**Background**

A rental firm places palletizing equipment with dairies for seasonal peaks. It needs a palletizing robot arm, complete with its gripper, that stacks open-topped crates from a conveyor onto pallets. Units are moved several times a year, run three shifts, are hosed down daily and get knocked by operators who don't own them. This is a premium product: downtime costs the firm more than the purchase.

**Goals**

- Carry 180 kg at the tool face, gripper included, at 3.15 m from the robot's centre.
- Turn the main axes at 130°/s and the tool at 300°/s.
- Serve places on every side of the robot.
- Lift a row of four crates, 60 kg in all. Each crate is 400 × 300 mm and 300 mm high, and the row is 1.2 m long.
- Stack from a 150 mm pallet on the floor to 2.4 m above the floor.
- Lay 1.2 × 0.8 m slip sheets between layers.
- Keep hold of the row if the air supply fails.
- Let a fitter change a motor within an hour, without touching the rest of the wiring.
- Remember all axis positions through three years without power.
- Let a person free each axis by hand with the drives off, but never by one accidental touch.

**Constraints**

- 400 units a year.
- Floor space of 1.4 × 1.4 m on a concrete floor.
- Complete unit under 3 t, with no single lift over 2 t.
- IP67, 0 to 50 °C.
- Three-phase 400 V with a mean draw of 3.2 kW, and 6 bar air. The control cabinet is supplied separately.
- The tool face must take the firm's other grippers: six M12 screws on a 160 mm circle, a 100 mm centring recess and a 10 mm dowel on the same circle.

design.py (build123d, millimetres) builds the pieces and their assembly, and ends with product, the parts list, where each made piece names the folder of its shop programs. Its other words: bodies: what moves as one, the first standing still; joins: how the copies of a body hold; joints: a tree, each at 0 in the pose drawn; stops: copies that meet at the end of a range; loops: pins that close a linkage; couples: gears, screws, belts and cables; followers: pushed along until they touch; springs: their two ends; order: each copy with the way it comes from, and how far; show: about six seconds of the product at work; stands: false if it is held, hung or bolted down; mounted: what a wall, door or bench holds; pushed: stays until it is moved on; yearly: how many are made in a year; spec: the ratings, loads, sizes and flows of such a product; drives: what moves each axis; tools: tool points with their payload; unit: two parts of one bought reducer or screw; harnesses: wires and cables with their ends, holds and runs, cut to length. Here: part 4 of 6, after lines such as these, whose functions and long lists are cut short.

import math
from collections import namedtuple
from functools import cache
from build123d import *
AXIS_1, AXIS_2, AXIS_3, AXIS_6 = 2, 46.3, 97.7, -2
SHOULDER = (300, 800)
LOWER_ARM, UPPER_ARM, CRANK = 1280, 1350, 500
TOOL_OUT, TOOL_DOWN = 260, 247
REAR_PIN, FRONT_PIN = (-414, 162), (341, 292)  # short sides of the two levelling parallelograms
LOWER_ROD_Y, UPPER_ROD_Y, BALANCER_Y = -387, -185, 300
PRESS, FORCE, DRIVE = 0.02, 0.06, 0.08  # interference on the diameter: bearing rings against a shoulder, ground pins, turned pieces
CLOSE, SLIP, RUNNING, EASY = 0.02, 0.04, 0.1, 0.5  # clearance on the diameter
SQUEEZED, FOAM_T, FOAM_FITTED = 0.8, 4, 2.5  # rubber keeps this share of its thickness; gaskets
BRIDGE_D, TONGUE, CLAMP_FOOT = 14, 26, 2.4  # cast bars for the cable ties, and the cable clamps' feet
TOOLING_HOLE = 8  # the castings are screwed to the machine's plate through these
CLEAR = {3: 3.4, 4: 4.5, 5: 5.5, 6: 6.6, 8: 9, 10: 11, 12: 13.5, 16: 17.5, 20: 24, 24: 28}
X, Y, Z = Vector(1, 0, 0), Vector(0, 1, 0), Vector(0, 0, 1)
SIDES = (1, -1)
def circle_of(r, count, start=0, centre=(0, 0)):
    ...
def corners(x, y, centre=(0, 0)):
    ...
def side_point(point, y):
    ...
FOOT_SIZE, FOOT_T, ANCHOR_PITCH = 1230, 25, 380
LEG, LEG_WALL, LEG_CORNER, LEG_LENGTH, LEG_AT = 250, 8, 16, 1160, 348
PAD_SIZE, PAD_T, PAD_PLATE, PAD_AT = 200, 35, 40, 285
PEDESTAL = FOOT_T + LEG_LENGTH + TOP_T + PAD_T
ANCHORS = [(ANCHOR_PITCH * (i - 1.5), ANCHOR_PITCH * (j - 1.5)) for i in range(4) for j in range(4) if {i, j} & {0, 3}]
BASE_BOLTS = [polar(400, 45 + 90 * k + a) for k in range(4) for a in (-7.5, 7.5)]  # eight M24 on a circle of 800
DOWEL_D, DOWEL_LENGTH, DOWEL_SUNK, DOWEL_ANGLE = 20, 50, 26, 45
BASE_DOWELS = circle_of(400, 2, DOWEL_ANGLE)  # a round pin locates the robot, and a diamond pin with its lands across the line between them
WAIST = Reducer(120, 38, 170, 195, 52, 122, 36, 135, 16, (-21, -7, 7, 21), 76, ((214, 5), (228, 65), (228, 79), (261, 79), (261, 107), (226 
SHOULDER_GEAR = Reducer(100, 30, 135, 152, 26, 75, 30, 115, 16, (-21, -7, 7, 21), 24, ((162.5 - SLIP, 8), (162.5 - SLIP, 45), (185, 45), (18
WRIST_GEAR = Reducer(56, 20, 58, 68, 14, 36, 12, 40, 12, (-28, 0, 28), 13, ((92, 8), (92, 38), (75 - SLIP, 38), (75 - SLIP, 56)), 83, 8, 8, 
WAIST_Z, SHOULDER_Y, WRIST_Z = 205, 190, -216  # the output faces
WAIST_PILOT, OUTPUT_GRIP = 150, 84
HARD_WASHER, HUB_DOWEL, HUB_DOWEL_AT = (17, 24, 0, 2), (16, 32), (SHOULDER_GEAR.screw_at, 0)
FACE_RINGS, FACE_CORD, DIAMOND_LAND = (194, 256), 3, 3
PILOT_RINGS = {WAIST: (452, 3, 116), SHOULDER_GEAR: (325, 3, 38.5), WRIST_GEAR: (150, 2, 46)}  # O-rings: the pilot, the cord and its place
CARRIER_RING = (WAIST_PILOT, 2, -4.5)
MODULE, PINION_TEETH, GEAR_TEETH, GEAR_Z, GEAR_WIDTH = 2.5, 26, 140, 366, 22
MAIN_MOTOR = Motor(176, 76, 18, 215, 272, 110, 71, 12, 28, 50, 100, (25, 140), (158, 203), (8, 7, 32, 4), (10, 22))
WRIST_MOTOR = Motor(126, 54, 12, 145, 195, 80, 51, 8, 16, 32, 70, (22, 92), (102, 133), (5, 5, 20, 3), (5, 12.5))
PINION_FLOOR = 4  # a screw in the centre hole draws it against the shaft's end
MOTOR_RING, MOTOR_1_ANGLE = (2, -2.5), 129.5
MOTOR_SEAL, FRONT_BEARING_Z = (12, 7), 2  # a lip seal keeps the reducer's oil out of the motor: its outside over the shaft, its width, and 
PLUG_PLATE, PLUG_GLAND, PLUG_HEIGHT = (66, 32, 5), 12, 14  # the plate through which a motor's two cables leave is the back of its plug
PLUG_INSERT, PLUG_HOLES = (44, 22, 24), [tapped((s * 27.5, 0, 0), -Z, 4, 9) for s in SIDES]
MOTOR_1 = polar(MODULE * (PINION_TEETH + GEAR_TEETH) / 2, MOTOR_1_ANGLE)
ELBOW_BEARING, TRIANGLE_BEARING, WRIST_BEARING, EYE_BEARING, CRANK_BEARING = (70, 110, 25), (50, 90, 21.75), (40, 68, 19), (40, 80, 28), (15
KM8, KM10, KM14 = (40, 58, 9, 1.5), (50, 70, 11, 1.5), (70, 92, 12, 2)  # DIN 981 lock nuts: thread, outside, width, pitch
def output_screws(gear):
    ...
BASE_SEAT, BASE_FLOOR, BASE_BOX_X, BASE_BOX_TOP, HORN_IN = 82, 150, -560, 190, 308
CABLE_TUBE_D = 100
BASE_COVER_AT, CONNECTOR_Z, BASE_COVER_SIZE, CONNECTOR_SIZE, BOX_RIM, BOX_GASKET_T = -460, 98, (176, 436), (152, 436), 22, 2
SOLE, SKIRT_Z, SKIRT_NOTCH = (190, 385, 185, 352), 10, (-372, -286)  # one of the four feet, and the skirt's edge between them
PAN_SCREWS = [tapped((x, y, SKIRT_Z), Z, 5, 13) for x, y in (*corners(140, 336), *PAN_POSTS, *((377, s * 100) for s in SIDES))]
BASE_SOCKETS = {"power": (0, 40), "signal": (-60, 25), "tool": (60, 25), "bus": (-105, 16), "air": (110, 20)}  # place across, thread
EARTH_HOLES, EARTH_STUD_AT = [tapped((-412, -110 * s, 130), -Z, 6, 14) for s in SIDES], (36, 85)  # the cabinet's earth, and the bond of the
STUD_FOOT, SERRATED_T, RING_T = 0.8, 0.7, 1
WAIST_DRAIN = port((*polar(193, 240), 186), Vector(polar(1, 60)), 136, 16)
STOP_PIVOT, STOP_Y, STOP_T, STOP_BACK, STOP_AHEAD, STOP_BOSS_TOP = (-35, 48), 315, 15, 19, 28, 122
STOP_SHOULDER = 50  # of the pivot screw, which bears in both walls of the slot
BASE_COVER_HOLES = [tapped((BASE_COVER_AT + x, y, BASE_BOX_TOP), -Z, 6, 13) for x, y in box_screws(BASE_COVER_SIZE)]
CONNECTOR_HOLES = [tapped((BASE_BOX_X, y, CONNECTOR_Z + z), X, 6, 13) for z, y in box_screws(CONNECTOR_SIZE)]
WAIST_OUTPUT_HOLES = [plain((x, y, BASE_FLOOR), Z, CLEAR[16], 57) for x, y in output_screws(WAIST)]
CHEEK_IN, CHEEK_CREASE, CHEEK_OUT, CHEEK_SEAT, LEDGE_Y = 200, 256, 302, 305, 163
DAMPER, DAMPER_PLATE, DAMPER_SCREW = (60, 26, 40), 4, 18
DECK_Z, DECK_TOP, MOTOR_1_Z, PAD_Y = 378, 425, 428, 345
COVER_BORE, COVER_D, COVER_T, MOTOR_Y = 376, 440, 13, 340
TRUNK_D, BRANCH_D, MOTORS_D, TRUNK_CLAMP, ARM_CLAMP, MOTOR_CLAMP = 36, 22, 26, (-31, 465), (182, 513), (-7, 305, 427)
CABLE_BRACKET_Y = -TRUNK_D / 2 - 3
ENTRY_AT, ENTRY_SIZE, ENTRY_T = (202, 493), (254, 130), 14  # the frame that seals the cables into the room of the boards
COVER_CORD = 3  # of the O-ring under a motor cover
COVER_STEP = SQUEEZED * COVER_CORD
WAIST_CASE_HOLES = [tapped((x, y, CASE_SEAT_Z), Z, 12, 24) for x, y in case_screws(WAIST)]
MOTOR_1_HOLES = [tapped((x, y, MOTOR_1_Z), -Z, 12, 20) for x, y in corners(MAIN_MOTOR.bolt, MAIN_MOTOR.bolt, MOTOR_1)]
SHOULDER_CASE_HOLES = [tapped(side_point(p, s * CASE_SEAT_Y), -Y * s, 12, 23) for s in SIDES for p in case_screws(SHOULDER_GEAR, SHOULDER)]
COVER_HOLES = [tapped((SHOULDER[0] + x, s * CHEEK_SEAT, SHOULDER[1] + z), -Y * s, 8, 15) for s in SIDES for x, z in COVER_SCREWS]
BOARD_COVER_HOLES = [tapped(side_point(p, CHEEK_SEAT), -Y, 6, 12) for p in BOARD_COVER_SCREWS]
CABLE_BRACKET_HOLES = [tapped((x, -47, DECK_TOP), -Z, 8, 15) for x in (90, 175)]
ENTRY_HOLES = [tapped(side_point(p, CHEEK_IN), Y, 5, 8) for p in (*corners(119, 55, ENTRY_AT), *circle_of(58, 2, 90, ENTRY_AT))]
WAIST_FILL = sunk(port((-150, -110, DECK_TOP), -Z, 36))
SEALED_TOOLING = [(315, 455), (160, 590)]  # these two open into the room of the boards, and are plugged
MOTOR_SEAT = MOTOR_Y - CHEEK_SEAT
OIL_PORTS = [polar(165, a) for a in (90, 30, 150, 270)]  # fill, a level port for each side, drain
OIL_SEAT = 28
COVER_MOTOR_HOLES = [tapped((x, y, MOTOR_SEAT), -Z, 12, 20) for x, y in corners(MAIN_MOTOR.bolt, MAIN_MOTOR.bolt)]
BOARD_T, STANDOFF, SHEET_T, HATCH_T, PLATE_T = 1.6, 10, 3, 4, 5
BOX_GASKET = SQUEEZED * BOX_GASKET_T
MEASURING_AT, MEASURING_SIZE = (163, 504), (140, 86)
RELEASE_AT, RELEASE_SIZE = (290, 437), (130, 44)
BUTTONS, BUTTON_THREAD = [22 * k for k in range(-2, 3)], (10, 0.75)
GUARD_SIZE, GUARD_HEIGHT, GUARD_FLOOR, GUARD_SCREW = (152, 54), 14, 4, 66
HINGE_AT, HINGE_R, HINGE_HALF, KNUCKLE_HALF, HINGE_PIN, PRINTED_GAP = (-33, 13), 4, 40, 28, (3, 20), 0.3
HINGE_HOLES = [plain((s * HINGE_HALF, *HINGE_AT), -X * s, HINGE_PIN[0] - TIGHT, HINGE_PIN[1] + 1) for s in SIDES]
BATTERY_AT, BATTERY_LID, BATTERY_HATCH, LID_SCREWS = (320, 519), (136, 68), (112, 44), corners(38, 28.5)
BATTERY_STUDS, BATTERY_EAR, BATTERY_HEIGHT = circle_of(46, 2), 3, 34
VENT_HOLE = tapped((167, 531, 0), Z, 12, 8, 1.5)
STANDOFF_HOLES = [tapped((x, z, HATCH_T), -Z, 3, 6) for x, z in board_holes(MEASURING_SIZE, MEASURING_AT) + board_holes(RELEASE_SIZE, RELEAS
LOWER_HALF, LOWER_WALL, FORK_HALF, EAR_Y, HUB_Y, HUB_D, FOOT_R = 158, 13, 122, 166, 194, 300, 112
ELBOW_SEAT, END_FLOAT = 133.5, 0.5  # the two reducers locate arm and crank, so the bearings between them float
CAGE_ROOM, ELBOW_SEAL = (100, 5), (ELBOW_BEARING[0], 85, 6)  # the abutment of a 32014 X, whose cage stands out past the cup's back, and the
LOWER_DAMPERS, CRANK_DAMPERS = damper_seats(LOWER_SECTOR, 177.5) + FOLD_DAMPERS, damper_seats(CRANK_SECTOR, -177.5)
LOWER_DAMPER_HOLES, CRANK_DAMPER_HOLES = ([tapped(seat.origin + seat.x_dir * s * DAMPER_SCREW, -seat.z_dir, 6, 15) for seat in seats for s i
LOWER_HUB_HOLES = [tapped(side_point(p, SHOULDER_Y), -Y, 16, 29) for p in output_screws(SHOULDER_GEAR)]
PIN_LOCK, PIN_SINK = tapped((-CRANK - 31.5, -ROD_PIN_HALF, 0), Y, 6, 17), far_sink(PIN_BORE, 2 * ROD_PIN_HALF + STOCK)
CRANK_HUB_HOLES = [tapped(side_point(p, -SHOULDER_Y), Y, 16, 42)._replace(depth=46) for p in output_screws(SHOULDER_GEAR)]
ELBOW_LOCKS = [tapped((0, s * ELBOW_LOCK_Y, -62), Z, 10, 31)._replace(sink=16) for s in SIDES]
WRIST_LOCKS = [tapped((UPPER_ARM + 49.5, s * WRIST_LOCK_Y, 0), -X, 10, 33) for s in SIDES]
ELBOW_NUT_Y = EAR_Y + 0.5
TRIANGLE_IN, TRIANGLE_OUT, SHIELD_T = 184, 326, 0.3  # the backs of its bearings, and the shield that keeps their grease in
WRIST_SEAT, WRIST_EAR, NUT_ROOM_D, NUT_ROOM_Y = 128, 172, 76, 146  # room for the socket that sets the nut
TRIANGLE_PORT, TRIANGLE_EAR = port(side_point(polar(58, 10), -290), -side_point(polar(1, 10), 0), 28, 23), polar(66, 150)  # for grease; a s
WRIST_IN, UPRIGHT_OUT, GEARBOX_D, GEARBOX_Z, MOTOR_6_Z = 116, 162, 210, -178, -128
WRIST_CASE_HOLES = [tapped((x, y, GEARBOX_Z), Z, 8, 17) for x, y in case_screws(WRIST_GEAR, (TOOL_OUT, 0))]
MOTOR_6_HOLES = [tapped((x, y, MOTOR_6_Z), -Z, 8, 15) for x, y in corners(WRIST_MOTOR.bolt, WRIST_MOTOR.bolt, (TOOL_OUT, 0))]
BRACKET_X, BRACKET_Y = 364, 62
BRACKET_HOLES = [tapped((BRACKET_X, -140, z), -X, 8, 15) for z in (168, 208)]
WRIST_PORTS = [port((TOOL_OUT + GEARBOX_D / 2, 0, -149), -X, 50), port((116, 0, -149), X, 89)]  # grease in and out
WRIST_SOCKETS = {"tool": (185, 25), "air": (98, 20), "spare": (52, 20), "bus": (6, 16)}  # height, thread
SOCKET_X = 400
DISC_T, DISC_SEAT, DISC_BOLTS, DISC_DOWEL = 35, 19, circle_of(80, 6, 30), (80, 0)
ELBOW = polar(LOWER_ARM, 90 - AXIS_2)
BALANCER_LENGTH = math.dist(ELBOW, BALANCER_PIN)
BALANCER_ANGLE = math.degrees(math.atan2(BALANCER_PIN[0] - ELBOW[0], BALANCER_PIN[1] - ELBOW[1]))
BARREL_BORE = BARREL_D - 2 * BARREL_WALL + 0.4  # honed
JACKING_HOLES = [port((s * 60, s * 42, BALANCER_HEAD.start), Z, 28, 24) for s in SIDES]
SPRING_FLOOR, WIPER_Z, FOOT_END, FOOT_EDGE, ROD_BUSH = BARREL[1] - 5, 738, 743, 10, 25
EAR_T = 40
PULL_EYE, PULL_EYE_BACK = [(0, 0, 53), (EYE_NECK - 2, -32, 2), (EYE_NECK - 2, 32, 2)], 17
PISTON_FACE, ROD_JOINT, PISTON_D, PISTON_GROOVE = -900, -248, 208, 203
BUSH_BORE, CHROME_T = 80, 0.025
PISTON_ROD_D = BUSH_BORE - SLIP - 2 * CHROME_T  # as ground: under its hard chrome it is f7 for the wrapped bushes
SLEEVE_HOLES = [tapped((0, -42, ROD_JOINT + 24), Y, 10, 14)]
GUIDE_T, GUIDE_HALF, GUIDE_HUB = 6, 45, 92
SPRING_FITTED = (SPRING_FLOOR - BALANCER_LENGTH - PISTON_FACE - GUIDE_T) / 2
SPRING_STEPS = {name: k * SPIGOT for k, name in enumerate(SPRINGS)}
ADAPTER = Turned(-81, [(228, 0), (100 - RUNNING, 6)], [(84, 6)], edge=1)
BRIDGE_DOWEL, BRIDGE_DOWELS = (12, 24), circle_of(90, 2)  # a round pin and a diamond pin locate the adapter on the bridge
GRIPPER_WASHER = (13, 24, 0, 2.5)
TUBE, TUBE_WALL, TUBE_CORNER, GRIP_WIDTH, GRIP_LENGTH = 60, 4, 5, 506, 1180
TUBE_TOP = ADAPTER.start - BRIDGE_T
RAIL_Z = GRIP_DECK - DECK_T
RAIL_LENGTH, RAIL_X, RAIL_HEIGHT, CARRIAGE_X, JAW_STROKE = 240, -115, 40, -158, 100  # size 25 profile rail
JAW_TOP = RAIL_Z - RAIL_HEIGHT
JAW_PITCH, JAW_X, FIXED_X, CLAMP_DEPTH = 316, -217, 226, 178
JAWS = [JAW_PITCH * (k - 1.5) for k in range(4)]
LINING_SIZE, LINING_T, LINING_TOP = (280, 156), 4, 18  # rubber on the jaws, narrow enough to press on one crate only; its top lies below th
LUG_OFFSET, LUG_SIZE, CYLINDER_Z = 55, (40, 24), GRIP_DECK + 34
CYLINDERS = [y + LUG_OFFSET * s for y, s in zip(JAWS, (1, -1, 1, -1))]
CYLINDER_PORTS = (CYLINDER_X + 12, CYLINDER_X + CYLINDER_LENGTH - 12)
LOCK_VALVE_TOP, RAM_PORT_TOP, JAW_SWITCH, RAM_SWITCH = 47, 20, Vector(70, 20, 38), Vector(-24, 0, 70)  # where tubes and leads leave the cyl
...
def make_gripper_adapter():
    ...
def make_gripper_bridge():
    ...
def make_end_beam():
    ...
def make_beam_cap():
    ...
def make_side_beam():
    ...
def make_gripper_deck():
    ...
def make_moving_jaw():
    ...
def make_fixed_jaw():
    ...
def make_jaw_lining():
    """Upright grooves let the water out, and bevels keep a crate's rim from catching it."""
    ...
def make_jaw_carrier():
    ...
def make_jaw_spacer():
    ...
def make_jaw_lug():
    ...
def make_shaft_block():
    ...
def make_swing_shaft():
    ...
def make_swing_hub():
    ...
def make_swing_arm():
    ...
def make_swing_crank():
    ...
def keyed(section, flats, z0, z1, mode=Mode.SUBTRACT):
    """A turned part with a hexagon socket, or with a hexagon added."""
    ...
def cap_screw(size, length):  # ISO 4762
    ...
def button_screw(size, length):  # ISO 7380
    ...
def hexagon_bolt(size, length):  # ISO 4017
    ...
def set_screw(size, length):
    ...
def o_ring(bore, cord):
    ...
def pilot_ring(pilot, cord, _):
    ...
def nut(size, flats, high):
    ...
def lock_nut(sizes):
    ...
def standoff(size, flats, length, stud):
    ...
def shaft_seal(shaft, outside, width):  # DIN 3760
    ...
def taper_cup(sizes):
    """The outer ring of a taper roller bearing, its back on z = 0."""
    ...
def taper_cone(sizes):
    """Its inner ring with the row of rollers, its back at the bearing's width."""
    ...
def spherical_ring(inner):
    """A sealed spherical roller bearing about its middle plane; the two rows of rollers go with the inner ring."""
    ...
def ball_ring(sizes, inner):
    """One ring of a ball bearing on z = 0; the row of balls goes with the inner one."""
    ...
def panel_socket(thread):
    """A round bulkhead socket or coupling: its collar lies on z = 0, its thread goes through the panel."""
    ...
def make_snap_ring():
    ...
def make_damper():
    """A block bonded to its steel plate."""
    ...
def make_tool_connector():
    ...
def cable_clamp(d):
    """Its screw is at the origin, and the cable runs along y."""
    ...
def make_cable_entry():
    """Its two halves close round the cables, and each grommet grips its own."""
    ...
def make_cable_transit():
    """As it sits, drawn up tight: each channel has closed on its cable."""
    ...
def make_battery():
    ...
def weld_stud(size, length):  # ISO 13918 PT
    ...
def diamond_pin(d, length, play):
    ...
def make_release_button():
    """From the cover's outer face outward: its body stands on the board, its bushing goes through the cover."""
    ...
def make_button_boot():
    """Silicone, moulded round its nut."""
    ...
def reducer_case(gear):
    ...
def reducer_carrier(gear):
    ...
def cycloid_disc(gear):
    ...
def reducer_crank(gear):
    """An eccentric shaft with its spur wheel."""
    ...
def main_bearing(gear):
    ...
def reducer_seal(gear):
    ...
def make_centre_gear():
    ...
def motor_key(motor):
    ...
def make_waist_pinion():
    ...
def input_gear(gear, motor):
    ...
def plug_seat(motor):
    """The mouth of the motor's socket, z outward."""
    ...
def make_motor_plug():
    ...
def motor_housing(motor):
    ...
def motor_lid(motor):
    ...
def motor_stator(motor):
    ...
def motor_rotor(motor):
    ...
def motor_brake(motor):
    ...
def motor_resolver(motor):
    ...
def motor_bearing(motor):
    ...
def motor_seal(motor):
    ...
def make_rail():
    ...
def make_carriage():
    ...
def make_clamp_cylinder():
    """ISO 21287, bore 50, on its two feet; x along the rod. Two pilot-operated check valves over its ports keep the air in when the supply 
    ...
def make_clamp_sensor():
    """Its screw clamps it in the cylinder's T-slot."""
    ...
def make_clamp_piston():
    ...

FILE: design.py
def make_swing_cylinder():
    """Bore 32, z from its rear eye."""
    end = RAM_PISTON + RAM_STROKE + 14
    with BuildPart() as body:
        add([spun([(0, 20), (18, 20, 3), (18, end + 26, 3), (12, end + 26), (12, end + 46), (0, end + 46)]), across(belt([(0, 0, 11), (0, 20, 10)]), -5.8, 5.8)])
        add([round_bar(16, (0, 0, z), -X, RAM_PORT_TOP) for z in RAM_PORTS])
        add([round_bar(6, (0, 0, z), Y, 21) for z in RAM_PORTS])  # the needles of its end cushions
        add([round_bar(AIR_PORT[0], (-RAM_PORT_TOP, 0, z), X, AIR_PORT[2] + 2) for z in RAM_PORTS], mode=Mode.SUBTRACT)
        add([ring(0, 32, RAM_PISTON, end), ring(0, 11 + RUNNING, end, end + 46), barrel(10 + RUNNING, (0, 0), -6, 6)], mode=Mode.SUBTRACT)
    return body.part


def make_swing_piston():
    with BuildPart() as rod:
        add([ring(0, 32 - RUNNING, RAM_PISTON, RAM_PISTON + 14), ring(0, 11, RAM_PISTON, RAM_LENGTH - 8), barrel(26, (0, RAM_LENGTH), -5.8, 5.8)])
        add(barrel(10 + RUNNING, (0, RAM_LENGTH), -6, 6), mode=Mode.SUBTRACT)
    return rod.part


def make_suction_cup():
    """A bellows cup on its side-mounted holder, as it sits on the arm."""
    bellows = [(0, 0), (9, 0), (9, 16), (24, 24, 3), (15, 32, 2), (27, 44), (25, 46), (8, 38), (0, 38)]
    with BuildPart() as cup:
        add(upright(box_outline(ARM_LENGTH - 28, ARM_LENGTH + 28, -11, 11, 3), ARM_T, ARM_T + 22))
        add(Plane((ARM_LENGTH + 28, 0, ARM_T + 11), z_dir=X) * spun(bellows))
        add([round_bar(6, (x, 0, ARM_T), Z, 11) for x in CUP_SCREWS], mode=Mode.SUBTRACT)
    return cup.part


def make_valve_terminal():
    """Bus node, inputs, six 5/2 valves, a vacuum ejector, three pressure regulators and their switches on one manifold."""
    half = VALVES_LENGTH / 2
    with BuildPart() as valves:
        add([upright(panel(VALVES_LENGTH, 76, 4), 0, 6), upright(panel(VALVES_LENGTH - 30, 76, 4), 0, 32), upright(box_outline(half - 75, half - 15, -38, 38, 4), 0, 54, 2)])
        add([upright(box_outline(x - 13, x + 13, -36, 4, 3), 32, 56) for x in VALVES])
        add([round_bar(26, (x, -16, 30), Z, 58) for x in (50, 80, 110)])
        add([round_bar(CLEAR[5], (s * (half - 7), 0, 0), Z, 6) for s in SIDES], mode=Mode.SUBTRACT)
    return valves.part


# ================================================================ places
def facing(at, way, x_dir=None):
    return Plane(Vector(at), x_dir=x_dir, z_dir=way).location


def outward(s, y=0, point=(0, 0)):
    """On an axis across the robot, z pointing to the side s."""
    return facing(side_point(point, s * y), Y * s, X)


def heads(place, holes, grip):
    """Where screws sit that go through grip into these holes."""
    return [place * facing(hole.at - hole.along * grip, -hole.along) for hole in holes]


def up(z):
    return Pos(0, 0, z)


def copies(piece, places, then=Location()):
    return [place * then * piece for place in places]


ON_BASE = up(PEDESTAL) * Rot(0, 0, 180)
ON_FRAME = ON_BASE * Rot(0, 0, AXIS_1)
ON_SHOULDER = ON_FRAME * Pos(side_point(SHOULDER, 0))
ON_LOWER, ON_CRANK = ON_SHOULDER * Rot(0, AXIS_2, 0), ON_SHOULDER * Rot(0, AXIS_3, 0)
ON_TRIANGLE = ON_SHOULDER * Pos(side_point(ELBOW, 0))
ON_UPPER = ON_TRIANGLE * Rot(0, AXIS_3, 0)
ON_WRIST = ON_UPPER * Pos(UPPER_ARM, 0, 0) * Rot(0, -AXIS_3, 0)
ON_TOOL = ON_WRIST * Pos(TOOL_OUT, 0, -TOOL_DOWN) * Rot(0, 0, AXIS_6)
ON_PARALLEL = ON_CRANK * Pos(-CRANK, 0, 0) * Rot(0, AXIS_2 - AXIS_3, 0)
ON_LOWER_ROD = ON_SHOULDER * Pos(side_point(REAR_PIN, LOWER_ROD_Y)) * Rot(0, AXIS_2, 0)
ON_UPPER_ROD = ON_TRIANGLE * Pos(side_point(FRONT_PIN, UPPER_ROD_Y)) * Rot(0, AXIS_3 + 90, 0)
ON_BARREL = ON_TRIANGLE * Pos(0, BALANCER_Y, 0) * Rot(0, BALANCER_ANGLE, 0)
ON_PISTON = ON_BARREL * up(BALANCER_LENGTH)
ON_GUIDE = ON_PISTON * up(PISTON_FACE + SPRING_FITTED + GUIDE_T / 2)
ON_STOP = ON_BASE * Pos(side_point(STOP_PIVOT, STOP_Y))
ON_PANEL, ON_BASE_COVER = ON_BASE * facing((BASE_BOX_X - BOX_GASKET, 0, CONNECTOR_Z), -X, Z), ON_BASE * Pos(BASE_COVER_AT, 0, BASE_BOX_TOP + BOX_GASKET)
ON_COVER = ON_FRAME * side(CHEEK_SEAT + FOAM_FITTED + HATCH_T).location
FLIP = Rot(180, 0, 0)

WAIST_CASE, WAIST_OUTPUT = ON_FRAME * up(WAIST_Z), ON_BASE * up(WAIST_Z)
SHOULDER_CASES = [ON_SHOULDER * outward(s, SHOULDER_Y) for s in SIDES]
SHOULDER_OUTPUTS = [ON_LOWER * outward(1, SHOULDER_Y), ON_CRANK * outward(-1, SHOULDER_Y)]
OUTPUT_SCREWS = heads(ON_LOWER, LOWER_HUB_HOLES, OUTPUT_GRIP) + heads(ON_CRANK, CRANK_HUB_HOLES, OUTPUT_GRIP)
WRIST_CASE, WRIST_OUTPUT = ON_WRIST * Pos(TOOL_OUT, 0, WRIST_Z), ON_TOOL * up(TOOL_DOWN + WRIST_Z)
COVERS = [ON_SHOULDER * facing(Y * s * CHEEK_SEAT, Y * s, -X * s) for s in SIDES]
MOTORS = [ON_FRAME * Pos(*MOTOR_1, MOTOR_1_Z) * Rot(0, 0, 180), *(cover * up(MOTOR_SEAT) for cover in COVERS)]
ROTORS = [MOTORS[0] * Rot(0, 0, MOTOR_1_ANGLE + 180 / PINION_TEETH), *MOTORS[1:]]
MOTOR_6 = ON_WRIST * Pos(TOOL_OUT, 0, MOTOR_6_Z) * Rot(0, 0, 180)
MOTOR_PLUGS = [*(motor * plug_seat(MAIN_MOTOR) for motor in MOTORS), MOTOR_6 * plug_seat(WRIST_MOTOR)]
ELBOWS, WRISTS = [ON_UPPER * outward(s) for s in SIDES], [ON_WRIST * outward(s) for s in SIDES]
TRIANGLE_BEARINGS = [ELBOWS[1] * up(TRIANGLE_IN + TRIANGLE_BEARING[2]) * FLIP, ELBOWS[1] * up(TRIANGLE_OUT - TRIANGLE_BEARING[2])]
CRANK_BEARINGS = [ON_LOWER * outward(-1, LOWER_HALF + 1 - k * CRANK_BEARING[2]) for k in (2, 1)]
DAMPERS = [arm * seat.location for arm, seats in ((ON_LOWER, LOWER_DAMPERS), (ON_CRANK, CRANK_DAMPERS)) for seat in seats]
ROD_PINS = [arm * outward(-1, 0, (-CRANK, 0)) for arm in (ON_CRANK, ON_UPPER)]
FORK_SIDES = [pin * then for pin in ROD_PINS for then in (Location(), FLIP)]
PIN_LOCKS = heads(ON_CRANK, [PIN_LOCK], 0) + heads(ON_UPPER, [PIN_LOCK], 0)
# Rod eyes: lower rod at frame and triangle, upper rod at triangle and wrist, balancer at the frame; z points to the nut.
EYES = [rod * facing(Z * z, Y * s, Z * neck) for rod, z, s, neck in (
    (ON_LOWER_ROD, 0, -1, 1), (ON_LOWER_ROD, LOWER_ARM, -1, -1), (ON_UPPER_ROD, 0, 1, 1), (ON_UPPER_ROD, UPPER_ARM, -1, -1), (ON_PISTON, 0, 1, -1))]
NUTTED_EYES = [*EYES, ON_BARREL * outward(1)]
SPRING_SEATS = [ON_PISTON * up(PISTON_FACE), ON_BARREL * up(SPRING_FLOOR) * FLIP]
PANEL_SOCKET = {name: ON_PANEL * Pos(0, y, SHEET_T) for name, (y, _) in BASE_SOCKETS.items()}
WRIST_SOCKET = {name: ON_WRIST * facing((SOCKET_X, BRACKET_Y, z), Y, X) for name, (z, _) in WRIST_SOCKETS.items()}
SIGNAL_SOCKETS, BUS_SOCKETS = [PANEL_SOCKET["signal"], PANEL_SOCKET["tool"]], [PANEL_SOCKET["bus"], WRIST_SOCKET["bus"]]
AIR_SOCKETS = [PANEL_SOCKET["air"], WRIST_SOCKET["air"], WRIST_SOCKET["spare"]]
CLAMPS = [ON_WRIST * facing((BRACKET_X + PLATE_T, *CLAMP_AT), X, Z), ON_TOOL * facing(CONDUIT_END, X, Y), ON_FRAME * facing(side_point(TRUNK_CLAMP, CABLE_BRACKET_Y), Y, X),
          ON_FRAME * facing(side_point(ARM_CLAMP, CABLE_BRACKET_Y), Y, Z - X), ON_FRAME * Pos(MOTOR_CLAMP),
          ON_WRIST * facing((BRACKET_X + PLATE_T, *DROP_AT), X, -Y) * Rot(0, 0, -DROP_LEAN)]
STANDOFFS = heads(ON_COVER, STANDOFF_HOLES, 0)
ON_GUARD, ON_BATTERY = ON_COVER * Pos(*RELEASE_AT) * FLIP, ON_COVER * Pos(*BATTERY_AT, -BOX_GASKET)
ON_BUTTONS, ON_STUDS = [ON_GUARD * Pos(x, 0) for x in BUTTONS], [ON_BATTERY * Pos(p) for p in BATTERY_STUDS]
EARTH_STUD = ON_PANEL * Pos(EARTH_STUD_AT) * FLIP
PORTS = [*heads(ON_BASE, [WAIST_DRAIN], -2), *heads(ON_FRAME, [WAIST_FILL], 0), *heads(ON_WRIST, WRIST_PORTS, 0), *heads(ON_BARREL, JACKING_HOLES, 0), *heads(ON_TRIANGLE, [TRIANGLE_PORT], 0)]
GRIPPER_SCREWS = [ON_TOOL * Pos(x, y, TUBE_TOP) * FLIP for x, y in DISC_BOLTS]
JAW_SCREWS = [ON_TOOL * Pos(*p, JAW_TOP - JAW_GRIP) * FLIP for y in JAWS for p in corners(25, 17.5, (CARRIAGE_X, y))]
JAW_CYLINDERS = [ON_TOOL * Pos(0, y, CYLINDER_Z) for y in CYLINDERS]
CARRIERS = [ON_TOOL * Pos(x, y, JAW_TOP - CARRIER_T) * Rot(0, 0, turn) for x, row, turn in ((CARRIAGE_X, JAWS, 0), (SPACER_X, SPACERS, 180)) for y in row]
LININGS = [ON_TOOL * facing((x, y, JAW_TOP - CARRIER_T - LINING_TOP - LINING_SIZE[1] / 2), X * s, Y) for x, s in ((JAW_X + PLATE_T, 1), (FIXED_X - PLATE_T, -1)) for y in JAWS]


def behind(sockets):
    return [place * up(-PLATE_T if place in WRIST_SOCKET.values() else -SHEET_T) * FLIP for place in sockets]


def on_swing(s, x, way, droop=SWING_DROOP):
    """On the swing shaft at the gripper's end s: z along the shaft, x inward and drooping."""
    return ON_TOOL * facing((x, s * SWING_Y, SWING_Z), X * way, Vector(0, -s * math.cos(math.radians(droop)), -math.sin(math.radians(droop))))


SWING_HUBS = [on_swing(s, x, way) for s in SIDES for x, way in HUBS]
SWING_ARMS = [on_swing(s, x + way * HUB_T, way) for s in SIDES for x, way in HUBS[::2]]
SWING_LEVERS = [on_swing(s, RAM_X + ARM_T, -1, 90 - LEVER_LEAN) for s in SIDES]
SHAFT_BLOCKS = [ON_TOOL * facing((way * BLOCK_X, s * SWING_Y, SWING_Z), X * way, Y * way) for s in SIDES for way in SIDES]
RAM_BOSSES = [ON_TOOL * facing((-GRIP_WIDTH / 2, s * RAM_PIN[0], RAM_PIN[1]), -X) for s in SIDES]
RAMS = [ON_TOOL * facing((RAM_X - 6, s * RAM_PIN[0], RAM_PIN[1]), way, way.cross(X) * s) for s in SIDES for way in [Vector(0, s * (LEVER_PIN[0] - RAM_PIN[0]), LEVER_PIN[1] - RAM_PIN[1])]]
SENSORS = {"Clamp": [place * Pos(JAW_SWITCH) for place in JAW_CYLINDERS], "Swing": [ram * facing(RAM_SWITCH, -X, Z) for ram in RAMS]}
THROTTLES = [*(cylinder * Pos(x, 0, LOCK_VALVE_TOP) * Rot(0, 0, 180) for cylinder in JAW_CYLINDERS for x in CYLINDER_PORTS), *(ram * facing((-RAM_PORT_TOP, 0, z), -X, Z) for ram in RAMS for z in RAM_PORTS)]
ON_TRAY = ON_TOOL * Pos(0, TRAY_Y, ADAPTER.start)
ON_VALVES = ON_TOOL * Pos(*VALVES_AT, ADAPTER.start + PLATE_T)
GUARD_POSTS = [ON_TOOL * Pos(x, y, ADAPTER.start + PLATE_T) for x, y in POSTS]


def discs(gear, outputs):
    return copies(cycloid_disc(gear), [place * then for place in outputs for then in (Location(), up(gear.length / 2 - gear.flange) * Rot(0, 0, 120))])


def cranks(gear, outputs):
    return copies(reducer_crank(gear), [place * Pos(x, y) for place in outputs for x, y in circle_of(gear.crank_at, 3)])


def main_bearings(gear, cases):
    return copies(main_bearing(gear), [place * up(z) for place in cases for z in (gear.flange / 2 + 3, gear.length - gear.flange)])


def pilot_rings(sizes, places):
    return copies(pilot_ring(*sizes), places, up(sizes[2]))


def motor_bearings(motor, places):
    return copies(motor_bearing(motor), [place * up(z) for place in places for z in (FRONT_BEARING_Z, motor.brake[1])])


if __name__ == "__main__":
    assembly = Compound(children=[
        Location() * make_foot_plate(),  # Foot plate-1
        *copies(make_pedestal_leg(), [Pos(x, y, FOOT_T) for x, y in corners(LEG_AT, LEG_AT)]),  # Pedestal leg
        up(FOOT_T + LEG_LENGTH) * make_top_plate(),  # Top plate-1
        *copies(make_pedestal_pad(), [Rot(0, 0, 90 * k) * Pos(PAD_AT, PAD_AT, PEDESTAL - PAD_T) for k in range(4)]),  # Pedestal pad
        *copies(ring(0, 20, 0, 66), [Pos(x, y) for x, y in ANCHORS]),  # Anchor stud
        *copies(ring(22, 60, 0, 4), [Pos(x, y, FOOT_T) for x, y in ANCHORS]),  # Anchor washer
        *copies(nut(20, 30, 18), [Pos(x, y, FOOT_T + 4) for x, y in ANCHORS]),  # Anchor nut
        ON_BASE * Pos(*BASE_DOWELS[0], -DOWEL_LENGTH / 2) * ring(0, DOWEL_D, 0, DOWEL_LENGTH),  # Base dowel-1
        ON_BASE * Pos(BASE_DOWELS[1]) * Rot(0, 0, DOWEL_ANGLE) * diamond_pin(DOWEL_D, DOWEL_LENGTH, SLIP),  # Base diamond pin-1

        ON_BASE * make_base(),  # Base-1
        *copies(ring(25, 44, 0, 4), [ON_BASE * Pos(x, y, BASE_SEAT) for x, y in BASE_BOLTS]),  # Base washer
        *copies(hexagon_bolt(24, 120), [ON_BASE * Pos(x, y, BASE_SEAT + 4) for x, y in BASE_BOLTS]),  # Base bolt
        ON_BASE * make_cable_tube(),  # Cable tube-1
        ON_BASE * up(SKIRT_Z) * FLIP * make_base_pan(),  # Base pan-1
        *copies(button_screw(5, 12), heads(ON_BASE, PAN_SCREWS, SHEET_T)),  # Pan screw
        ON_BASE * make_cable_transit(),  # Cable transit-1
        ON_BASE_COVER * up(-(BOX_GASKET + BOX_GASKET_T) / 2) * make_base_cover_gasket(),  # Base cover gasket-1
        ON_BASE_COVER * make_base_cover(),  # Base cover-1
        ON_PANEL * up(-(BOX_GASKET + BOX_GASKET_T) / 2) * make_connector_gasket(),  # Connector gasket-1
        ON_PANEL * make_connector_plate(),  # Connector plate-1
        *copies(button_screw(6, 16), heads(ON_BASE, BASE_COVER_HOLES + CONNECTOR_HOLES, BOX_GASKET + SHEET_T)),  # Plate screw
        *copies(ring(6.4, 11, 0, SERRATED_T), [*heads(ON_BASE, EARTH_HOLES, 0), EARTH_STUD * up(STUD_FOOT)]),  # Earth washer
        *copies(cap_screw(6, 12), heads(ON_BASE, EARTH_HOLES, SERRATED_T + RING_T)),  # Earth screw
        EARTH_STUD * weld_stud(6, 12),  # Earth stud-1
        EARTH_STUD * up(STUD_FOOT + SERRATED_T + RING_T) * nut(6, 10, 5.2),  # Earth nut-1
        PANEL_SOCKET["power"] * panel_socket(40),  # Power socket-1
        behind([PANEL_SOCKET["power"]])[0] * nut(40, 46, 6),  # Power socket nut-1
        *copies(panel_socket(25), SIGNAL_SOCKETS),  # Signal socket
        WRIST_SOCKET["tool"] * make_tool_connector(),  # Tool connector-1
        *copies(nut(25, 30, 5), behind([*SIGNAL_SOCKETS, WRIST_SOCKET["tool"]])),  # Signal socket nut
        *copies(panel_socket(16), BUS_SOCKETS),  # Bus socket
        *copies(nut(16, 19, 4), behind(BUS_SOCKETS)),  # Bus socket nut
        *copies(panel_socket(20), AIR_SOCKETS),  # Air coupling
        *copies(nut(20, 24, 5), behind(AIR_SOCKETS)),  # Air coupling nut
        ON_STOP * Rot(0, -STOP_BACK, 0) * side(STOP_T / 2).location * make_stop_lever(),  # Stop lever-1
        ON_STOP * outward(1) * ring(16 + RUNNING, 20 + 2 * PRESS, -8, 8),  # Stop bush-1
        ON_BASE * Pos(STOP_PIVOT[0], STOP_Y, STOP_BOSS_TOP) * make_stop_collar(),  # Stop collar-1
        ON_BASE * outward(1, 349, STOP_PIVOT) * keyed([(0, -STOP_SHOULDER - 18), (6, -STOP_SHOULDER - 18), (6, -STOP_SHOULDER), (7.98, -STOP_SHOULDER), (7.98, 0), (12, 0), (12, 11), (0, 11)], 8, 5, 11),  # Stop pivot screw-1

        WAIST_CASE * reducer_case(WAIST),  # Waist reducer case-1
        WAIST_OUTPUT * reducer_carrier(WAIST),  # Waist reducer carrier-1
        *discs(WAIST, [WAIST_OUTPUT]),  # Waist cycloid disc
        *cranks(WAIST, [WAIST_OUTPUT]),  # Waist eccentric shaft
        *main_bearings(WAIST, [WAIST_CASE]),  # Waist main bearing
        WAIST_CASE * up(8) * reducer_seal(WAIST),  # Waist oil seal-1
        *pilot_rings(PILOT_RINGS[WAIST], [WAIST_CASE]),  # Waist case O ring
        *pilot_rings(CARRIER_RING, [WAIST_OUTPUT]),  # Waist carrier O ring
        ON_FRAME * Rot(0, 0, MOTOR_1_ANGLE) * make_centre_gear(),  # Centre gear-1
        ROTORS[0] * make_waist_pinion(),  # Waist pinion-1
        *copies(cap_screw(16, 80), heads(ON_BASE, WAIST_OUTPUT_HOLES, 0)),  # Waist output screw
        *copies(cap_screw(12, 45), heads(ON_FRAME, WAIST_CASE_HOLES, 28)),  # Waist case screw
        ON_FRAME * make_frame(),  # Frame-1
        ON_FRAME * up(DECK_TOP - 2) * FLIP * shaft_seal(CABLE_TUBE_D, 120, 12),  # Cable tube seal-1
        *copies(set_screw(12, 10), PORTS),  # Port plug

        *copies(reducer_case(SHOULDER_GEAR), SHOULDER_CASES),  # Shoulder reducer case
        *copies(reducer_carrier(SHOULDER_GEAR), SHOULDER_OUTPUTS),  # Shoulder reducer carrier
        *discs(SHOULDER_GEAR, SHOULDER_OUTPUTS),  # Shoulder cycloid disc
        *cranks(SHOULDER_GEAR, SHOULDER_OUTPUTS),  # Shoulder eccentric shaft
        *main_bearings(SHOULDER_GEAR, SHOULDER_CASES),  # Shoulder main bearing
        *copies(reducer_seal(SHOULDER_GEAR), SHOULDER_CASES, up(8)),  # Shoulder oil seal
        *pilot_rings(PILOT_RINGS[SHOULDER_GEAR], SHOULDER_CASES),  # Shoulder case O ring
        *copies(input_gear(SHOULDER_GEAR, MAIN_MOTOR), MOTORS[1:]),  # Shoulder input gear
        *copies(diamond_pin(*HUB_DOWEL, CLOSE), SHOULDER_OUTPUTS, Pos(*HUB_DOWEL_AT)),  # Hub dowel
        *copies(o_ring(FACE_RINGS[0], FACE_CORD), SHOULDER_OUTPUTS, up(SQUEEZED * FACE_CORD / 2)),  # Hub inner O ring
        *copies(o_ring(FACE_RINGS[1], FACE_CORD), SHOULDER_OUTPUTS, up(SQUEEZED * FACE_CORD / 2)),  # Hub outer O ring
        *copies(ring(*HARD_WASHER), OUTPUT_SCREWS),  # Output screw washer
        *copies(cap_screw(16, 110), OUTPUT_SCREWS, up(HARD_WASHER[3])),  # Shoulder output screw
        *copies(cap_screw(12, 45), heads(ON_FRAME, SHOULDER_CASE_HOLES, 25)),  # Shoulder case screw
        *copies(make_motor_cover(), COVERS),  # Motor cover

        *copies(o_ring(COVER_BORE + 2, COVER_CORD), COVERS, up(-COVER_STEP / 2)),  # Motor cover O ring
        *copies(cap_screw(8, 25), heads(ON_FRAME, COVER_HOLES, COVER_T)),  # Motor cover screw
        *copies(keyed([(0, -12), (8, -12), (8, 0), (11, 0), (11, 4), (0, 4)], 8, -3, 4), [c * Pos(x, y, OIL_SEAT) for c in COVERS for x, y in OIL_PORTS[:3]]),  # Oil plug
        *copies(keyed([(0, -12), (8, -12), (8, 8), (16, 8), (16, 40, 5), (0, 40)], 24, 0, 8, Mode.ADD), COVERS, Pos(*OIL_PORTS[3], OIL_SEAT)),  # Drain coupling

        *copies(motor_housing(MAIN_MOTOR), MOTORS),  # Main motor housing
        *copies(motor_stator(MAIN_MOTOR), MOTORS),  # Main motor stator
        *copies(motor_rotor(MAIN_MOTOR), ROTORS),  # Main motor rotor
        *copies(motor_key(MAIN_MOTOR), ROTORS),  # Main motor key
        *copies(cap_screw(MAIN_MOTOR.centre[0], 20), ROTORS, up(-MAIN_MOTOR.stub - PINION_FLOOR) * FLIP),  # Main pinion screw
        *copies(motor_brake(MAIN_MOTOR), MOTORS),  # Main motor brake
        *copies(motor_resolver(MAIN_MOTOR), MOTORS),  # Main motor resolver
        *motor_bearings(MAIN_MOTOR, MOTORS),  # Main motor bearing
        *copies(motor_seal(MAIN_MOTOR), MOTORS, up(FRONT_BEARING_Z) * FLIP),  # Main motor oil seal
        *copies(motor_lid(MAIN_MOTOR), MOTORS),  # Main motor lid
        *pilot_rings((MAIN_MOTOR.pilot, *MOTOR_RING), MOTORS),  # Main motor O ring
        *copies(cap_screw(12, 35), heads(ON_FRAME, MOTOR_1_HOLES, MAIN_MOTOR.flange) + [p for c in COVERS for p in heads(c, COVER_MOTOR_HOLES, MAIN_MOTOR.flange)]),  # Motor screw
        *copies(make_motor_plug(), MOTOR_PLUGS),  # Motor plug
        *copies(cap_screw(4, 12), [p for plug in MOTOR_PLUGS for p in heads(plug, PLUG_HOLES, PLUG_PLATE[2])]),  # Plug screw

        ON_COVER * make_board_cover(),  # Board cover-1
        ON_COVER * up(HATCH_T - (FOAM_T - FOAM_FITTED) / 2) * make_board_cover_gasket(),  # Board cover gasket-1
        *copies(ring(6.4, 9, 0, FOAM_FITTED), heads(ON_FRAME, BOARD_COVER_HOLES, 0)),  # Gasket spacer
        *copies(button_screw(6, 16), heads(ON_FRAME, BOARD_COVER_HOLES, FOAM_FITTED + HATCH_T)),  # Board cover screw
        *copies(standoff(3, 5.5, STANDOFF, HATCH_T), STANDOFFS),  # Board standoff
        ON_COVER * Pos(*MEASURING_AT, HATCH_T + STANDOFF) * make_measurement_board(),  # Measurement board-1
        ON_COVER * Pos(*RELEASE_AT, HATCH_T + STANDOFF + BOARD_T) * FLIP * make_brake_release_board(),  # Brake release board-1
        *copies(cap_screw(3, 6), STANDOFFS, up(STANDOFF + BOARD_T)),  # Board screw
        ON_BATTERY * up((BOX_GASKET - BOX_GASKET_T) / 2) * make_battery_lid_gasket(),  # Battery lid gasket-1
        ON_BATTERY * up(-HATCH_T) * make_battery_lid(),  # Battery lid-1
        *copies(weld_stud(4, 10), ON_STUDS),  # Battery stud
        ON_BATTERY * make_battery(),  # Battery-1
        *copies(nut(4, 7, 3.2) + ring(4, 6.2, 3.2, 5), ON_STUDS, up(BATTERY_EAR)),  # Battery nut
        heads(ON_COVER, [VENT_HOLE], 0)[0] * keyed([(0, -6), (6, -6), (6, 3), (8, 3), (8, 6, 1.5), (0, 6)], 17, 0, 3, Mode.ADD),  # Vent plug-1
        *copies(make_release_button(), ON_BUTTONS),  # Release button
        *copies(make_button_boot(), ON_BUTTONS),  # Button boot
        ON_GUARD * make_button_guard(),  # Button guard-1
        ON_GUARD * make_button_lid(),  # Button lid-1
        *copies(ring(1.8, HINGE_PIN[0], 0, HINGE_PIN[1]), heads(ON_GUARD, HINGE_HOLES, -HINGE_PIN[1])),  # Hinge pin
        *copies(button_screw(4, 10), [*(ON_BATTERY * Pos(x, y, -HATCH_T) * FLIP for x, y in LID_SCREWS), *(ON_GUARD * Pos(s * GUARD_SCREW, 0, GUARD_FLOOR) for s in SIDES)]),  # Lid screw
        ON_FRAME * side(CHEEK_IN).location * make_cable_entry(),  # Cable entry-1
        *copies(cap_screw(5, 20), heads(ON_FRAME, ENTRY_HOLES, ENTRY_T)),  # Entry screw
        *copies(ring(0, TOOLING_HOLE + DRIVE, 2, 12), [ON_FRAME * outward(1, CHEEK_IN, p) for p in SEALED_TOOLING]),  # Sealing plug

        ON_LOWER * make_lower_arm(),  # Lower arm-1
        ON_CRANK * make_crank(),  # Crank-1
        *copies(ball_ring(CRANK_BEARING, False), CRANK_BEARINGS),  # Crank bearing outer ring
        *copies(ball_ring(CRANK_BEARING, True), CRANK_BEARINGS),  # Crank bearing inner ring
        *copies(make_damper(), DAMPERS),  # Damper
        *copies(cap_screw(6, 16), heads(ON_LOWER, LOWER_DAMPER_HOLES, DAMPER_PLATE) + heads(ON_CRANK, CRANK_DAMPER_HOLES, DAMPER_PLATE)),  # Damper screw
        ON_PARALLEL * make_parallel_rod(),  # Parallel rod-1
        *copies(make_rod_pin(), ROD_PINS),  # Rod pin
        *copies(make_rod_spacer(), FORK_SIDES),  # Rod spacer
        *copies(make_thrust_washer(), FORK_SIDES),  # Thrust washer
        *copies(ring(6.4, 18, 0, 1.6), PIN_LOCKS),  # Pin keeper washer
        *copies(cap_screw(6, 16), PIN_LOCKS, up(1.6)),  # Pin keeper screw

        ON_UPPER * make_upper_arm(),  # Upper arm-1
        ELBOWS[0] * make_balancer_shaft(),  # Balancer shaft-1
        ELBOWS[1] * make_triangle_shaft(),  # Triangle shaft-1
        *copies(set_screw(10, 25), heads(ON_UPPER, ELBOW_LOCKS + WRIST_LOCKS, -5)),  # Shaft set screw
        *copies(shaft_seal(*ELBOW_SEAL), ELBOWS, up(ELBOW_SEAT - CAGE_ROOM[1] - ELBOW_SEAL[2])),  # Elbow seal
        *copies(shaft_seal(90, ELBOW_BEARING[1], 8), ELBOWS, up(EAR_Y) * FLIP),  # Elbow outer seal
        *copies(taper_cup(ELBOW_BEARING), ELBOWS, up(ELBOW_SEAT)),  # Elbow bearing outer ring
        *copies(taper_cone(ELBOW_BEARING), ELBOWS, up(ELBOW_SEAT)),  # Elbow bearing inner ring
        *copies(make_elbow_spacer_ring(), ELBOWS),  # Elbow spacer ring
        *copies(lock_nut(KM14), ELBOWS, up(ELBOW_NUT_Y)),  # Elbow lock nut

        ON_TRIANGLE * make_triangle_link(),  # Triangle link-1
        ELBOWS[1] * up(TRIANGLE_IN) * spun([(25.05, -SHIELD_T), (43.5, -SHIELD_T), (43.5, 4.3), (43.2, 4.3), (43.2, 0), (25.05, 0)]),  # Triangle bearing shield-1
        *copies(taper_cup(TRIANGLE_BEARING), TRIANGLE_BEARINGS),  # Triangle bearing outer ring
        *copies(taper_cone(TRIANGLE_BEARING), TRIANGLE_BEARINGS),  # Triangle bearing inner ring
        ELBOWS[1] * up(TRIANGLE_OUT) * lock_nut(KM10),  # Triangle lock nut-1
        ELBOWS[1] * make_triangle_cap(),  # Triangle cap-1
        ON_LOWER_ROD * make_lower_rod_tube(),  # Lower rod tube-1
        ON_UPPER_ROD * make_upper_rod_tube(),  # Upper rod tube-1
        *copies(make_rod_eye(), EYES[:4]),  # Rod eye
        *copies(make_link_pin(), EYES[1:4], up(-20)),  # Link pin
        *copies(make_frame_pin(), EYES[::4], up(-20)),  # Frame pin
        *copies(make_pin_spacer(), EYES, up(-20)),  # Pin spacer
        *copies(make_snap_ring(), NUTTED_EYES, up(EYE_BEARING[2] / 2)),  # Eye snap ring
        *copies(spherical_ring(False), NUTTED_EYES + ROD_PINS),  # Eye bearing outer ring
        *copies(spherical_ring(True), NUTTED_EYES + ROD_PINS),  # Eye bearing inner ring
        *copies(make_eye_cover(), NUTTED_EYES, up(-20)),  # Eye cover
        *copies(lock_nut(KM8), [eye * up(20) for eye in NUTTED_EYES] + [w * up(WRIST_SEAT + WRIST_BEARING[2]) for w in WRISTS]),  # Pin lock nut

        ON_WRIST * make_wrist_housing(),  # Wrist housing-1
        *copies(make_wrist_shaft(), WRISTS),  # Wrist shaft
        *copies(shaft_seal(40, 62, 7), WRISTS, up(WRIST_IN + 2)),  # Wrist seal
        *copies(taper_cup(WRIST_BEARING), WRISTS, up(WRIST_SEAT)),  # Wrist bearing outer ring
        *copies(taper_cone(WRIST_BEARING), WRISTS, up(WRIST_SEAT)),  # Wrist bearing inner ring
        *copies(make_wrist_cap(), WRISTS),  # Wrist cap
        WRIST_CASE * reducer_case(WRIST_GEAR),  # Tool reducer case-1
        WRIST_OUTPUT * reducer_carrier(WRIST_GEAR),  # Tool reducer carrier-1
        *discs(WRIST_GEAR, [WRIST_OUTPUT]),  # Tool cycloid disc
        *cranks(WRIST_GEAR, [WRIST_OUTPUT]),  # Tool eccentric shaft
        *main_bearings(WRIST_GEAR, [WRIST_CASE]),  # Tool main bearing
        WRIST_CASE * up(8) * reducer_seal(WRIST_GEAR),  # Tool oil seal-1
        *pilot_rings(PILOT_RINGS[WRIST_GEAR], [WRIST_CASE]),  # Tool case O ring
        MOTOR_6 * input_gear(WRIST_GEAR, WRIST_MOTOR),  # Tool input gear-1
        MOTOR_6 * motor_housing(WRIST_MOTOR),  # Wrist motor housing-1
        MOTOR_6 * motor_stator(WRIST_MOTOR),  # Wrist motor stator-1
        MOTOR_6 * motor_rotor(WRIST_MOTOR),  # Wrist motor rotor-1
        MOTOR_6 * motor_key(WRIST_MOTOR),  # Wrist motor key-1
        MOTOR_6 * up(-WRIST_MOTOR.stub - PINION_FLOOR) * FLIP * cap_screw(WRIST_MOTOR.centre[0], 12),  # Wrist pinion screw-1
        MOTOR_6 * motor_brake(WRIST_MOTOR),  # Wrist motor brake-1
        MOTOR_6 * motor_resolver(WRIST_MOTOR),  # Wrist motor resolver-1
        *motor_bearings(WRIST_MOTOR, [MOTOR_6]),  # Wrist motor bearing
        MOTOR_6 * up(FRONT_BEARING_Z) * FLIP * motor_seal(WRIST_MOTOR),  # Wrist motor oil seal-1
        MOTOR_6 * motor_lid(WRIST_MOTOR),  # Wrist motor lid-1
        *pilot_rings((WRIST_MOTOR.pilot, *MOTOR_RING), [MOTOR_6]),  # Wrist motor O ring
        *copies(cap_screw(8, 35), heads(ON_WRIST, WRIST_CASE_HOLES, 21)),  # Tool case screw
        *copies(cap_screw(8, 25), heads(ON_WRIST, MOTOR_6_HOLES, WRIST_MOTOR.flange)),  # Wrist motor screw
        ON_TOOL * make_tool_flange(),  # Tool flange-1
        *copies(cap_screw(WRIST_GEAR.screw, 30), [ON_TOOL * Pos(x, y, DISC_SEAT) * FLIP for x, y in output_screws(WRIST_GEAR)]),  # Tool flange screw
        ON_WRIST * facing((BRACKET_X, BRACKET_Y, 0), Z, -Y) * make_hose_bracket(),  # Hose bracket-1
        ON_FRAME * facing((0, CABLE_BRACKET_Y, DECK_TOP), -X, -Y) * make_cable_bracket(),  # Cable bracket-1
        *copies(cap_screw(8, 16), heads(ON_WRIST, BRACKET_HOLES, PLATE_T) + heads(ON_FRAME, CABLE_BRACKET_HOLES, SHEET_T)),  # Bracket screw
        *copies(cable_clamp(CONDUIT_D), [*CLAMPS[:2], CLAMPS[5]]),  # Conduit clamp
        CLAMPS[2] * cable_clamp(TRUNK_D),  # Trunk clamp-1
        CLAMPS[3] * cable_clamp(BRANCH_D),  # Branch clamp-1
        CLAMPS[4] * cable_clamp(MOTORS_D),  # Motor cable clamp-1
        *copies(button_screw(6, 16), CLAMPS, up(CLAMP_FOOT)),  # Clamp screw
        *copies(nut(6, 10, 5.2) + ring(6, 9, 5.2, 7), [clamp * up(-t) * FLIP for clamp, t in zip(CLAMPS, (PLATE_T, PLATE_T, SHEET_T, SHEET_T, 0, PLATE_T)) if t]),  # Clamp nut

        ON_BARREL * make_balancer_barrel(),  # Balancer barrel-1
        ON_BARREL * make_balancer_head(),  # Balancer head-1
        ON_BARREL * make_balancer_foot(),  # Balancer foot-1
        ON_BARREL * outward(1, -EAR_T / 2) * make_balancer_ear(),  # Balancer ear-1
        *copies(ring(BUSH_BORE + RUNNING, 85 + 2 * PRESS, 0, ROD_BUSH), [ON_BARREL * up(WIPER_Z - ROD_BUSH), ON_GUIDE * up(-GUIDE_HALF), ON_GUIDE * up(GUIDE_HALF - ROD_BUSH)]),  # Rod bush
        ON_BARREL * up(WIPER_Z) * spun([(41.5, 0), (44 + PRESS, 0), (44 + PRESS, 5), (42, 5), (40.8, 7), (PISTON_ROD_D / 2, 7), (PISTON_ROD_D / 2, 6), (41.5, 3)]),  # Rod wiper-1
        ON_PISTON * make_balancer_piston(),  # Balancer piston-1
        *copies(ring(PISTON_GROOVE, BARREL_BORE - 0.4, PISTON_FACE - 14.9, PISTON_FACE - 5.1).split(Plane.YZ.offset(1.5)), [ON_PISTON, ON_PISTON * Rot(0, 0, 180)]),  # Piston guide ring
        ON_PISTON * make_piston_rod(),  # Piston rod-1
        ON_PISTON * make_rod_sleeve(),  # Rod sleeve-1
        EYES[4] * up(-PULL_EYE_BACK) * make_balancer_eye(),  # Balancer eye-1
        heads(ON_PISTON, SLEEVE_HOLES, 0)[0] * set_screw(10, 10),  # Sleeve set screw-1
        ON_GUIDE * make_spring_guide(),  # Spring guide-1
        *copies(make_outer_spring(), SPRING_SEATS),  # Outer spring
        *copies(make_middle_spring(), SPRING_SEATS, up(SPRING_STEPS["Middle"])),  # Middle spring
        *copies(make_inner_spring(), SPRING_SEATS, up(SPRING_STEPS["Inner"])),  # Inner spring

        ON_TOOL * make_gripper_adapter(),  # Gripper adapter-1
        ON_TOOL * Pos(*DISC_DOWEL, -12) * ring(0, 10, 0, 24),  # Tool dowel-1
        ON_TOOL * Pos(*BRIDGE_DOWELS[0], TUBE_TOP) * ring(0, BRIDGE_DOWEL[0], 0, BRIDGE_DOWEL[1]),  # Bridge dowel-1
        ON_TOOL * Pos(*BRIDGE_DOWELS[1], ADAPTER.start) * diamond_pin(*BRIDGE_DOWEL, SLIP),  # Bridge diamond pin-1
        *copies(ring(*GRIPPER_WASHER), GRIPPER_SCREWS),  # Gripper washer
        *copies(cap_screw(12, 110), GRIPPER_SCREWS, up(GRIPPER_WASHER[3])),  # Gripper screw
        ON_TOOL * up(TUBE_TOP) * make_gripper_bridge(),  # Gripper bridge-1
        *copies(make_end_beam(), [ON_TOOL * facing((SHEET_T - GRIP_WIDTH / 2, s * SWING_Y, RAM_PIN[1]), X, Y) for s in SIDES]),  # End beam
        *copies(make_beam_cap(), [ON_TOOL * facing((way * (GRIP_WIDTH / 2 - SHEET_T), s * SWING_Y, RAM_PIN[1]), X * way, Y) for s in SIDES for way in SIDES]),  # Beam cap
        *copies(make_side_beam(), [ON_TOOL * facing((s * (GRIP_WIDTH - TUBE) / 2, TUBE - GRIP_LENGTH / 2, RAM_PIN[1]), Y, X) for s in SIDES]),  # Side beam
        ON_TOOL * up(RAIL_Z) * make_gripper_deck(),  # Gripper deck-1
        *copies(make_rail(), [ON_TOOL * Pos(RAIL_X, y, RAIL_Z) * FLIP for y in JAWS]),  # Jaw rail
        *copies(make_carriage(), [ON_TOOL * Pos(CARRIAGE_X, y, RAIL_Z) * FLIP for y in JAWS]),  # Jaw carriage
        *copies(ring(6.1, 9.9, 0, 1.6), heads(ON_TOOL, RAIL_HOLES, 13)),  # Rail washer
        *copies(cap_screw(6, 25), heads(ON_TOOL, RAIL_HOLES, 13 + 1.6)),  # Rail screw
        *copies(make_jaw_carrier(), CARRIERS, up(CARRIER_T / 2)),  # Jaw carrier
        *copies(cap_screw(8, 16), [p for carrier in CARRIERS for p in heads(carrier, CARRIER_HOLES[:2], PLATE_T)]),  # Carrier screw
        *copies(make_moving_jaw(), [ON_TOOL * facing((JAW_X, y, JAW_TOP - CARRIER_T), Y, X) for y in JAWS]),  # Moving jaw
        *copies(ring(6.4, 12, 0, 1.6), JAW_SCREWS),  # Jaw washer
        *copies(cap_screw(6, 25), JAW_SCREWS, up(1.6)),  # Jaw screw
        *copies(make_jaw_lug(), [ON_TOOL * Pos(CARRIAGE_X, y, JAW_TOP) for y in CYLINDERS]),  # Jaw lug
        *copies(cap_screw(8, 30), [p for y in CYLINDERS for p in heads(ON_TOOL * Pos(CARRIAGE_X, y, JAW_TOP), LUG_HOLES[:2], JAW_GRIP)]),  # Lug screw
        *copies(make_clamp_cylinder(), JAW_CYLINDERS),  # Clamp cylinder
        *copies(make_clamp_piston(), JAW_CYLINDERS),  # Clamp piston
        *copies(make_clamp_sensor(), SENSORS["Clamp"]),  # Clamp sensor
        *copies(cap_screw(8, 16), heads(ON_TOOL, CYLINDER_HOLES, 4)),  # Cylinder screw
        ON_TOOL * facing((FIXED_X, 0, JAW_TOP - CARRIER_T), -Y, -X) * make_fixed_jaw(),  # Fixed jaw-1
        *copies(make_jaw_lining(), LININGS),  # Jaw lining
        *copies(make_jaw_spacer(), [ON_TOOL * Pos(SPACER_X, y, JAW_TOP) for y in SPACERS]),  # Jaw spacer
        *copies(cap_screw(8, 70), heads(ON_TOOL, SPACER_HOLES, RAIL_HEIGHT + JAW_GRIP)),  # Spacer screw
        *copies(make_shaft_block(), SHAFT_BLOCKS),  # Shaft block

        *copies(spun([(12.55, 0), (14.02, 0), (14.02, BLOCK_T), (17.5, BLOCK_T), (17.5, BLOCK_T + 2.5), (12.55, BLOCK_T + 2.5)]), SHAFT_BLOCKS),  # Shaft bush
        *copies(make_swing_shaft(), [on_swing(s, 0, 1) * facing((0, 0, 0), Y, Z) for s in SIDES]),  # Swing shaft
        *copies(make_swing_hub(), SWING_HUBS),  # Swing hub
        *copies(ring(5, 8, -30, 30), SWING_HUBS, facing(Z * HUB_T / 2, Y)),  # Hub spring pin
        *copies(make_swing_arm(), SWING_ARMS),  # Swing arm
        *copies(make_swing_crank(), SWING_LEVERS),  # Swing crank
        *copies(make_suction_cup(), SWING_ARMS),  # Suction cup
        *copies(cap_screw(6, 20), [arm * Pos(x, 0) * FLIP for arm in SWING_ARMS for x in CUP_SCREWS]),  # Cup screw
